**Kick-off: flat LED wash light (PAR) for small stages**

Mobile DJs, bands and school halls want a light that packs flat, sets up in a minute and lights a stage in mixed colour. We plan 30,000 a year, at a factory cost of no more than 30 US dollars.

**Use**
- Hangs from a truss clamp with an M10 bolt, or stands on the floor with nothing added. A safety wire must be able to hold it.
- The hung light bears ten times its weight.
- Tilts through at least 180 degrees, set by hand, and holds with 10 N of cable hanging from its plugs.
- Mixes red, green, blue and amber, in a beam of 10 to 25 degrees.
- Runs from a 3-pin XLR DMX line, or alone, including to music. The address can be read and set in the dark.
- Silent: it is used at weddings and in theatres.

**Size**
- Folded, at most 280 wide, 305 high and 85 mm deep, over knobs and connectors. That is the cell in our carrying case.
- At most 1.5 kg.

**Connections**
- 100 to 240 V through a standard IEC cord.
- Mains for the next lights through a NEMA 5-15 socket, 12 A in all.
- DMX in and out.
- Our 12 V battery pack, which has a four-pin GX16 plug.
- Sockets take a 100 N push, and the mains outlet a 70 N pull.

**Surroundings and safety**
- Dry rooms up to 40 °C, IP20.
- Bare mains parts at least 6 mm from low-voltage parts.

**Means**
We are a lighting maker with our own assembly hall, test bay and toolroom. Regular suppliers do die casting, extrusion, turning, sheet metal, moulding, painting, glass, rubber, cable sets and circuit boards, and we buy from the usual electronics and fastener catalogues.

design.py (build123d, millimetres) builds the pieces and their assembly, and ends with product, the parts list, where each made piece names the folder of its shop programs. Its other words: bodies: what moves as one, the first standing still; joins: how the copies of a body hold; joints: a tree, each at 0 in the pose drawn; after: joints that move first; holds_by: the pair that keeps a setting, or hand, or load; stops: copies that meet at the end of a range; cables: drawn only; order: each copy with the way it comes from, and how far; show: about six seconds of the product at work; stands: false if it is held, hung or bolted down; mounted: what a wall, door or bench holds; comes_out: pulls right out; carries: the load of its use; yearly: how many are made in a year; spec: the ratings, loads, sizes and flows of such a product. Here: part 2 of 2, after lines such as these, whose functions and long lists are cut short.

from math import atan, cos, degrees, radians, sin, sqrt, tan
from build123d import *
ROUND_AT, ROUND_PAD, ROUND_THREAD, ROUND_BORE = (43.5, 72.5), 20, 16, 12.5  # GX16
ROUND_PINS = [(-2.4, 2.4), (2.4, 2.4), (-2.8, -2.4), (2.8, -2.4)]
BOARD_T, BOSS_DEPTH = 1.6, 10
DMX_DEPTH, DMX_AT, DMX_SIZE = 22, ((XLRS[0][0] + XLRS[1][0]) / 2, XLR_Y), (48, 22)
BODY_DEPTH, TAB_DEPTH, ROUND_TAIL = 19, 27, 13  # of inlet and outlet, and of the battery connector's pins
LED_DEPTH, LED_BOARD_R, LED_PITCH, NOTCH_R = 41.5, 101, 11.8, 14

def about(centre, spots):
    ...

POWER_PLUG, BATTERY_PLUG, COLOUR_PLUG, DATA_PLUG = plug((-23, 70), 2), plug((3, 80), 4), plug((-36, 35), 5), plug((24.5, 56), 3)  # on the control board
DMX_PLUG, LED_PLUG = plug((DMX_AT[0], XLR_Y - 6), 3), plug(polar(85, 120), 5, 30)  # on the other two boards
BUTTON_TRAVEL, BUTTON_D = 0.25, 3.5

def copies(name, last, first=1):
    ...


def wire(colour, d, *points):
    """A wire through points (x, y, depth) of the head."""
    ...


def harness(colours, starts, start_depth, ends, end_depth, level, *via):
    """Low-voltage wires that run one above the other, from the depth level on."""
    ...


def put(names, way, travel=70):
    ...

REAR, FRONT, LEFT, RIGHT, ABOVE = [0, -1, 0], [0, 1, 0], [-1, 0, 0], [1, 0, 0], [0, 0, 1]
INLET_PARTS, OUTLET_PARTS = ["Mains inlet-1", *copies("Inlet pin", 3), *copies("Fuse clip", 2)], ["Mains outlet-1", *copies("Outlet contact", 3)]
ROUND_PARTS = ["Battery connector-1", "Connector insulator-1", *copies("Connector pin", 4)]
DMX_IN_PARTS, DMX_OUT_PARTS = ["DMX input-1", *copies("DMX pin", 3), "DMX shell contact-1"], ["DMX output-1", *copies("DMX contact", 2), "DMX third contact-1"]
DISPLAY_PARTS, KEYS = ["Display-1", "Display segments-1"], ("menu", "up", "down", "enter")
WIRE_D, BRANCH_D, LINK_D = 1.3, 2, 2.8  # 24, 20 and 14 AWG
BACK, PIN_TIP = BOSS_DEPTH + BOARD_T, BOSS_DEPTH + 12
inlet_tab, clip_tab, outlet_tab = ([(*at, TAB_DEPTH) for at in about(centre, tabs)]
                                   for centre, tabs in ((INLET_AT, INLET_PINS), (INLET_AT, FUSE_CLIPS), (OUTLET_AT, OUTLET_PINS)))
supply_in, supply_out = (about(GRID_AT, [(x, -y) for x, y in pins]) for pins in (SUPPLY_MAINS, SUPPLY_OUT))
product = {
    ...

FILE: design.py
    "cables": [  # the mains wires leave their tabs sideways, in insulated flag receptacles; these, plug housings and ties are left out
        # Live, neutral and earth from inlet to outlet
        wire("black", LINK_D, inlet_tab[0], (59, 14, 25), (65, 3, 24), (70, -8, 25), outlet_tab[0]),
        wire("white", LINK_D, inlet_tab[1], (68, 14, 28), (65, 3, 28), (61, -8, 28), outlet_tab[1]),
        wire("green", LINK_D, inlet_tab[2], (63.5, 22, 30.5), (65, 3, 31), (66, -21, 30.5), outlet_tab[2]),
        # The supply's branch, with the fuse in its live core
        wire("black", BRANCH_D, inlet_tab[0], (52, 19, 28), clip_tab[0]),
        wire("black", BRANCH_D, clip_tab[1], (80, -2, 26), (81, -26, 25), (67, -46, 26), (46, -55, 27), (*supply_in[0], PIN_TIP)),
        wire("white", BRANCH_D, outlet_tab[1], (52, -28, 28), (43, -38, 27), (*supply_in[1], PIN_TIP)),
        wire("green", BRANCH_D, outlet_tab[2], (56, -40, 28), (45, -47, 27), (*supply_in[2], PIN_TIP)),
        *harness(("red", "black"), supply_out, PIN_TIP, POWER_PLUG, BACK, 28, (-34, -47), (-35, -30), (-29, 0), (-26, 35), (-23, 62)),
        *harness(("red", "red", "black", "black"), about(ROUND_AT, ROUND_PINS), ROUND_TAIL, BATTERY_PLUG, BACK, 25, (30, 72), (12, 68), (3, 72)),
        *harness(("black", "white", "red"), DMX_PLUG, DMX_DEPTH + BOARD_T, DATA_PLUG, BACK, 26, (3, 24), (8, 36), (24, 47)),
        # The LED lead lies in a loop, so that the front can be lifted to reach its plug
        *harness(("black", "red", "green", "blue", "yellow"), COLOUR_PLUG, BACK, LED_PLUG, LED_DEPTH, 22, (-36, 26), (-42, 6), (-62, 2), (-70, 24), (-46, 50), (-38, 65)),
    ],

    "order": [
        {"put": ["Housing-1"]},
        put(INLET_PARTS, REAR), put(copies("Inlet screw", 2), REAR),
        put(OUTLET_PARTS, REAR),
        put(ROUND_PARTS, REAR), put(["Connector washer-1"], FRONT), put(["Connector nut-1"], FRONT),
        put(["Wire eye-1"], REAR), put(copies("Eye screw", 4), REAR), put(copies("Eye washer", 4), FRONT), put(copies("Eye lock nut", 4), FRONT),
        {"group": "DMX", "steps": [{"put": ["DMX board-1"]}, put(DMX_IN_PARTS, REAR), put(DMX_OUT_PARTS, REAR)]},
        put(["@DMX"], FRONT), put(copies("Socket screw", 4), REAR),
        {"group": "control", "steps": [{"put": ["Control board-1"]}, put(DISPLAY_PARTS, REAR), put([*copies("Switch", 4), *copies("Button", 4)], REAR),
                                       put(["Potentiometer-1", "Potentiometer shaft-1"], REAR), put(["Microphone-1"], REAR)]},
        put(["@control"], FRONT), put(copies("Board screw", 4), FRONT),
        put(["Supply barrier-1"], FRONT), put(["Power supply-1"], FRONT), put(copies("Board screw", 8, 5), FRONT),
        put(copies("Pivot nut", 2), FRONT),
        {"group": "front", "steps": [{"put": ["Front ring-1"]}, put(["Cover-1"], REAR), put(["LED board-1"], REAR), put(copies("LED screw", 4), REAR)]},
        put(["@front"], FRONT), put(copies("Ring screw", 6), FRONT),
        put(["Friction washer-1"], LEFT, 20), put(["Friction washer-2"], RIGHT, 20),
        {"group": "yokes", "steps": [{"put": ["Main yoke-1"]}, put(["Second yoke-1"], REAR), put(copies("Hinge washer", 2), REAR),
                                     put(["Hinge screw-1"], LEFT, 20), put(["Hinge screw-2"], RIGHT, 20),
                                     *[put([f"{name}-{k}"], way, 20) for name in ("Plain washer", "Wave washer", "Lock nut") for k, way in ((1, RIGHT), (2, LEFT))]]},
        put(["@yokes"], ABOVE, 130),
        # Each knob is moulded over its stud, not slid on
        *[step for k, way in ((1, LEFT), (2, RIGHT))
          for step in ({"group": f"knob {k}", "steps": [{"put": [f"Stud-{k}"]}, put([f"Knob-{k}"], way, 20)]}, put([f"@knob {k}"], way, 30))],
        {"group": "fuse", "steps": [{"put": ["Fuse drawer-1"]}, put(["Fuse-1"], RIGHT, 25)]}, put(["@fuse"], REAR, 30),
    ],
    "show": [
        {"move": {"menu": BUTTON_TRAVEL}, "seconds": 0.3}, {"move": {"menu": 0}, "seconds": 0.2},
        {"light": True, "seconds": 0.3},
        {"move": {"left knob": 180, "right knob": 180}, "seconds": 0.7},
        {"move": {"tilt": -190}, "seconds": 2.5},
        {"move": {"left knob": 0, "right knob": 0}, "seconds": 0.7},
        {"move": {"spread": -60}, "seconds": 1.3},
    ],
    "carries": [{"on": ["Housing-1"], "newtons": 50}],  # a tug on the leads
    "stands": False,
    "mounted": ["Main yoke-1"],
    "spec": {"volts": 120, "watts": 30, "ip": 20, "size": [250, None, 276], "grams": 1330,  # 30 W is the rating; full white draws about 19
             "loads": [*({"on": socket, "newtons": 100, "way": FRONT} for socket in ("DMX output-1", "Mains inlet-1", "Mains outlet-1")),  # a plug pushed home
                       {"on": "Mains outlet-1", "newtons": 70, "way": REAR},  # and pulled out
                       {"joint": "spread", "newtons": 100},  # a hand's full force; the hinge slips at about 25 N, so only the stops meet it
                       {"joint": "right knob", "newton_metres": 2}],
             "work": [{"drive": key, "by": "finger", "out": key, "travel": BUTTON_TRAVEL, "newtons": 1.6} for key in KEYS]},
}
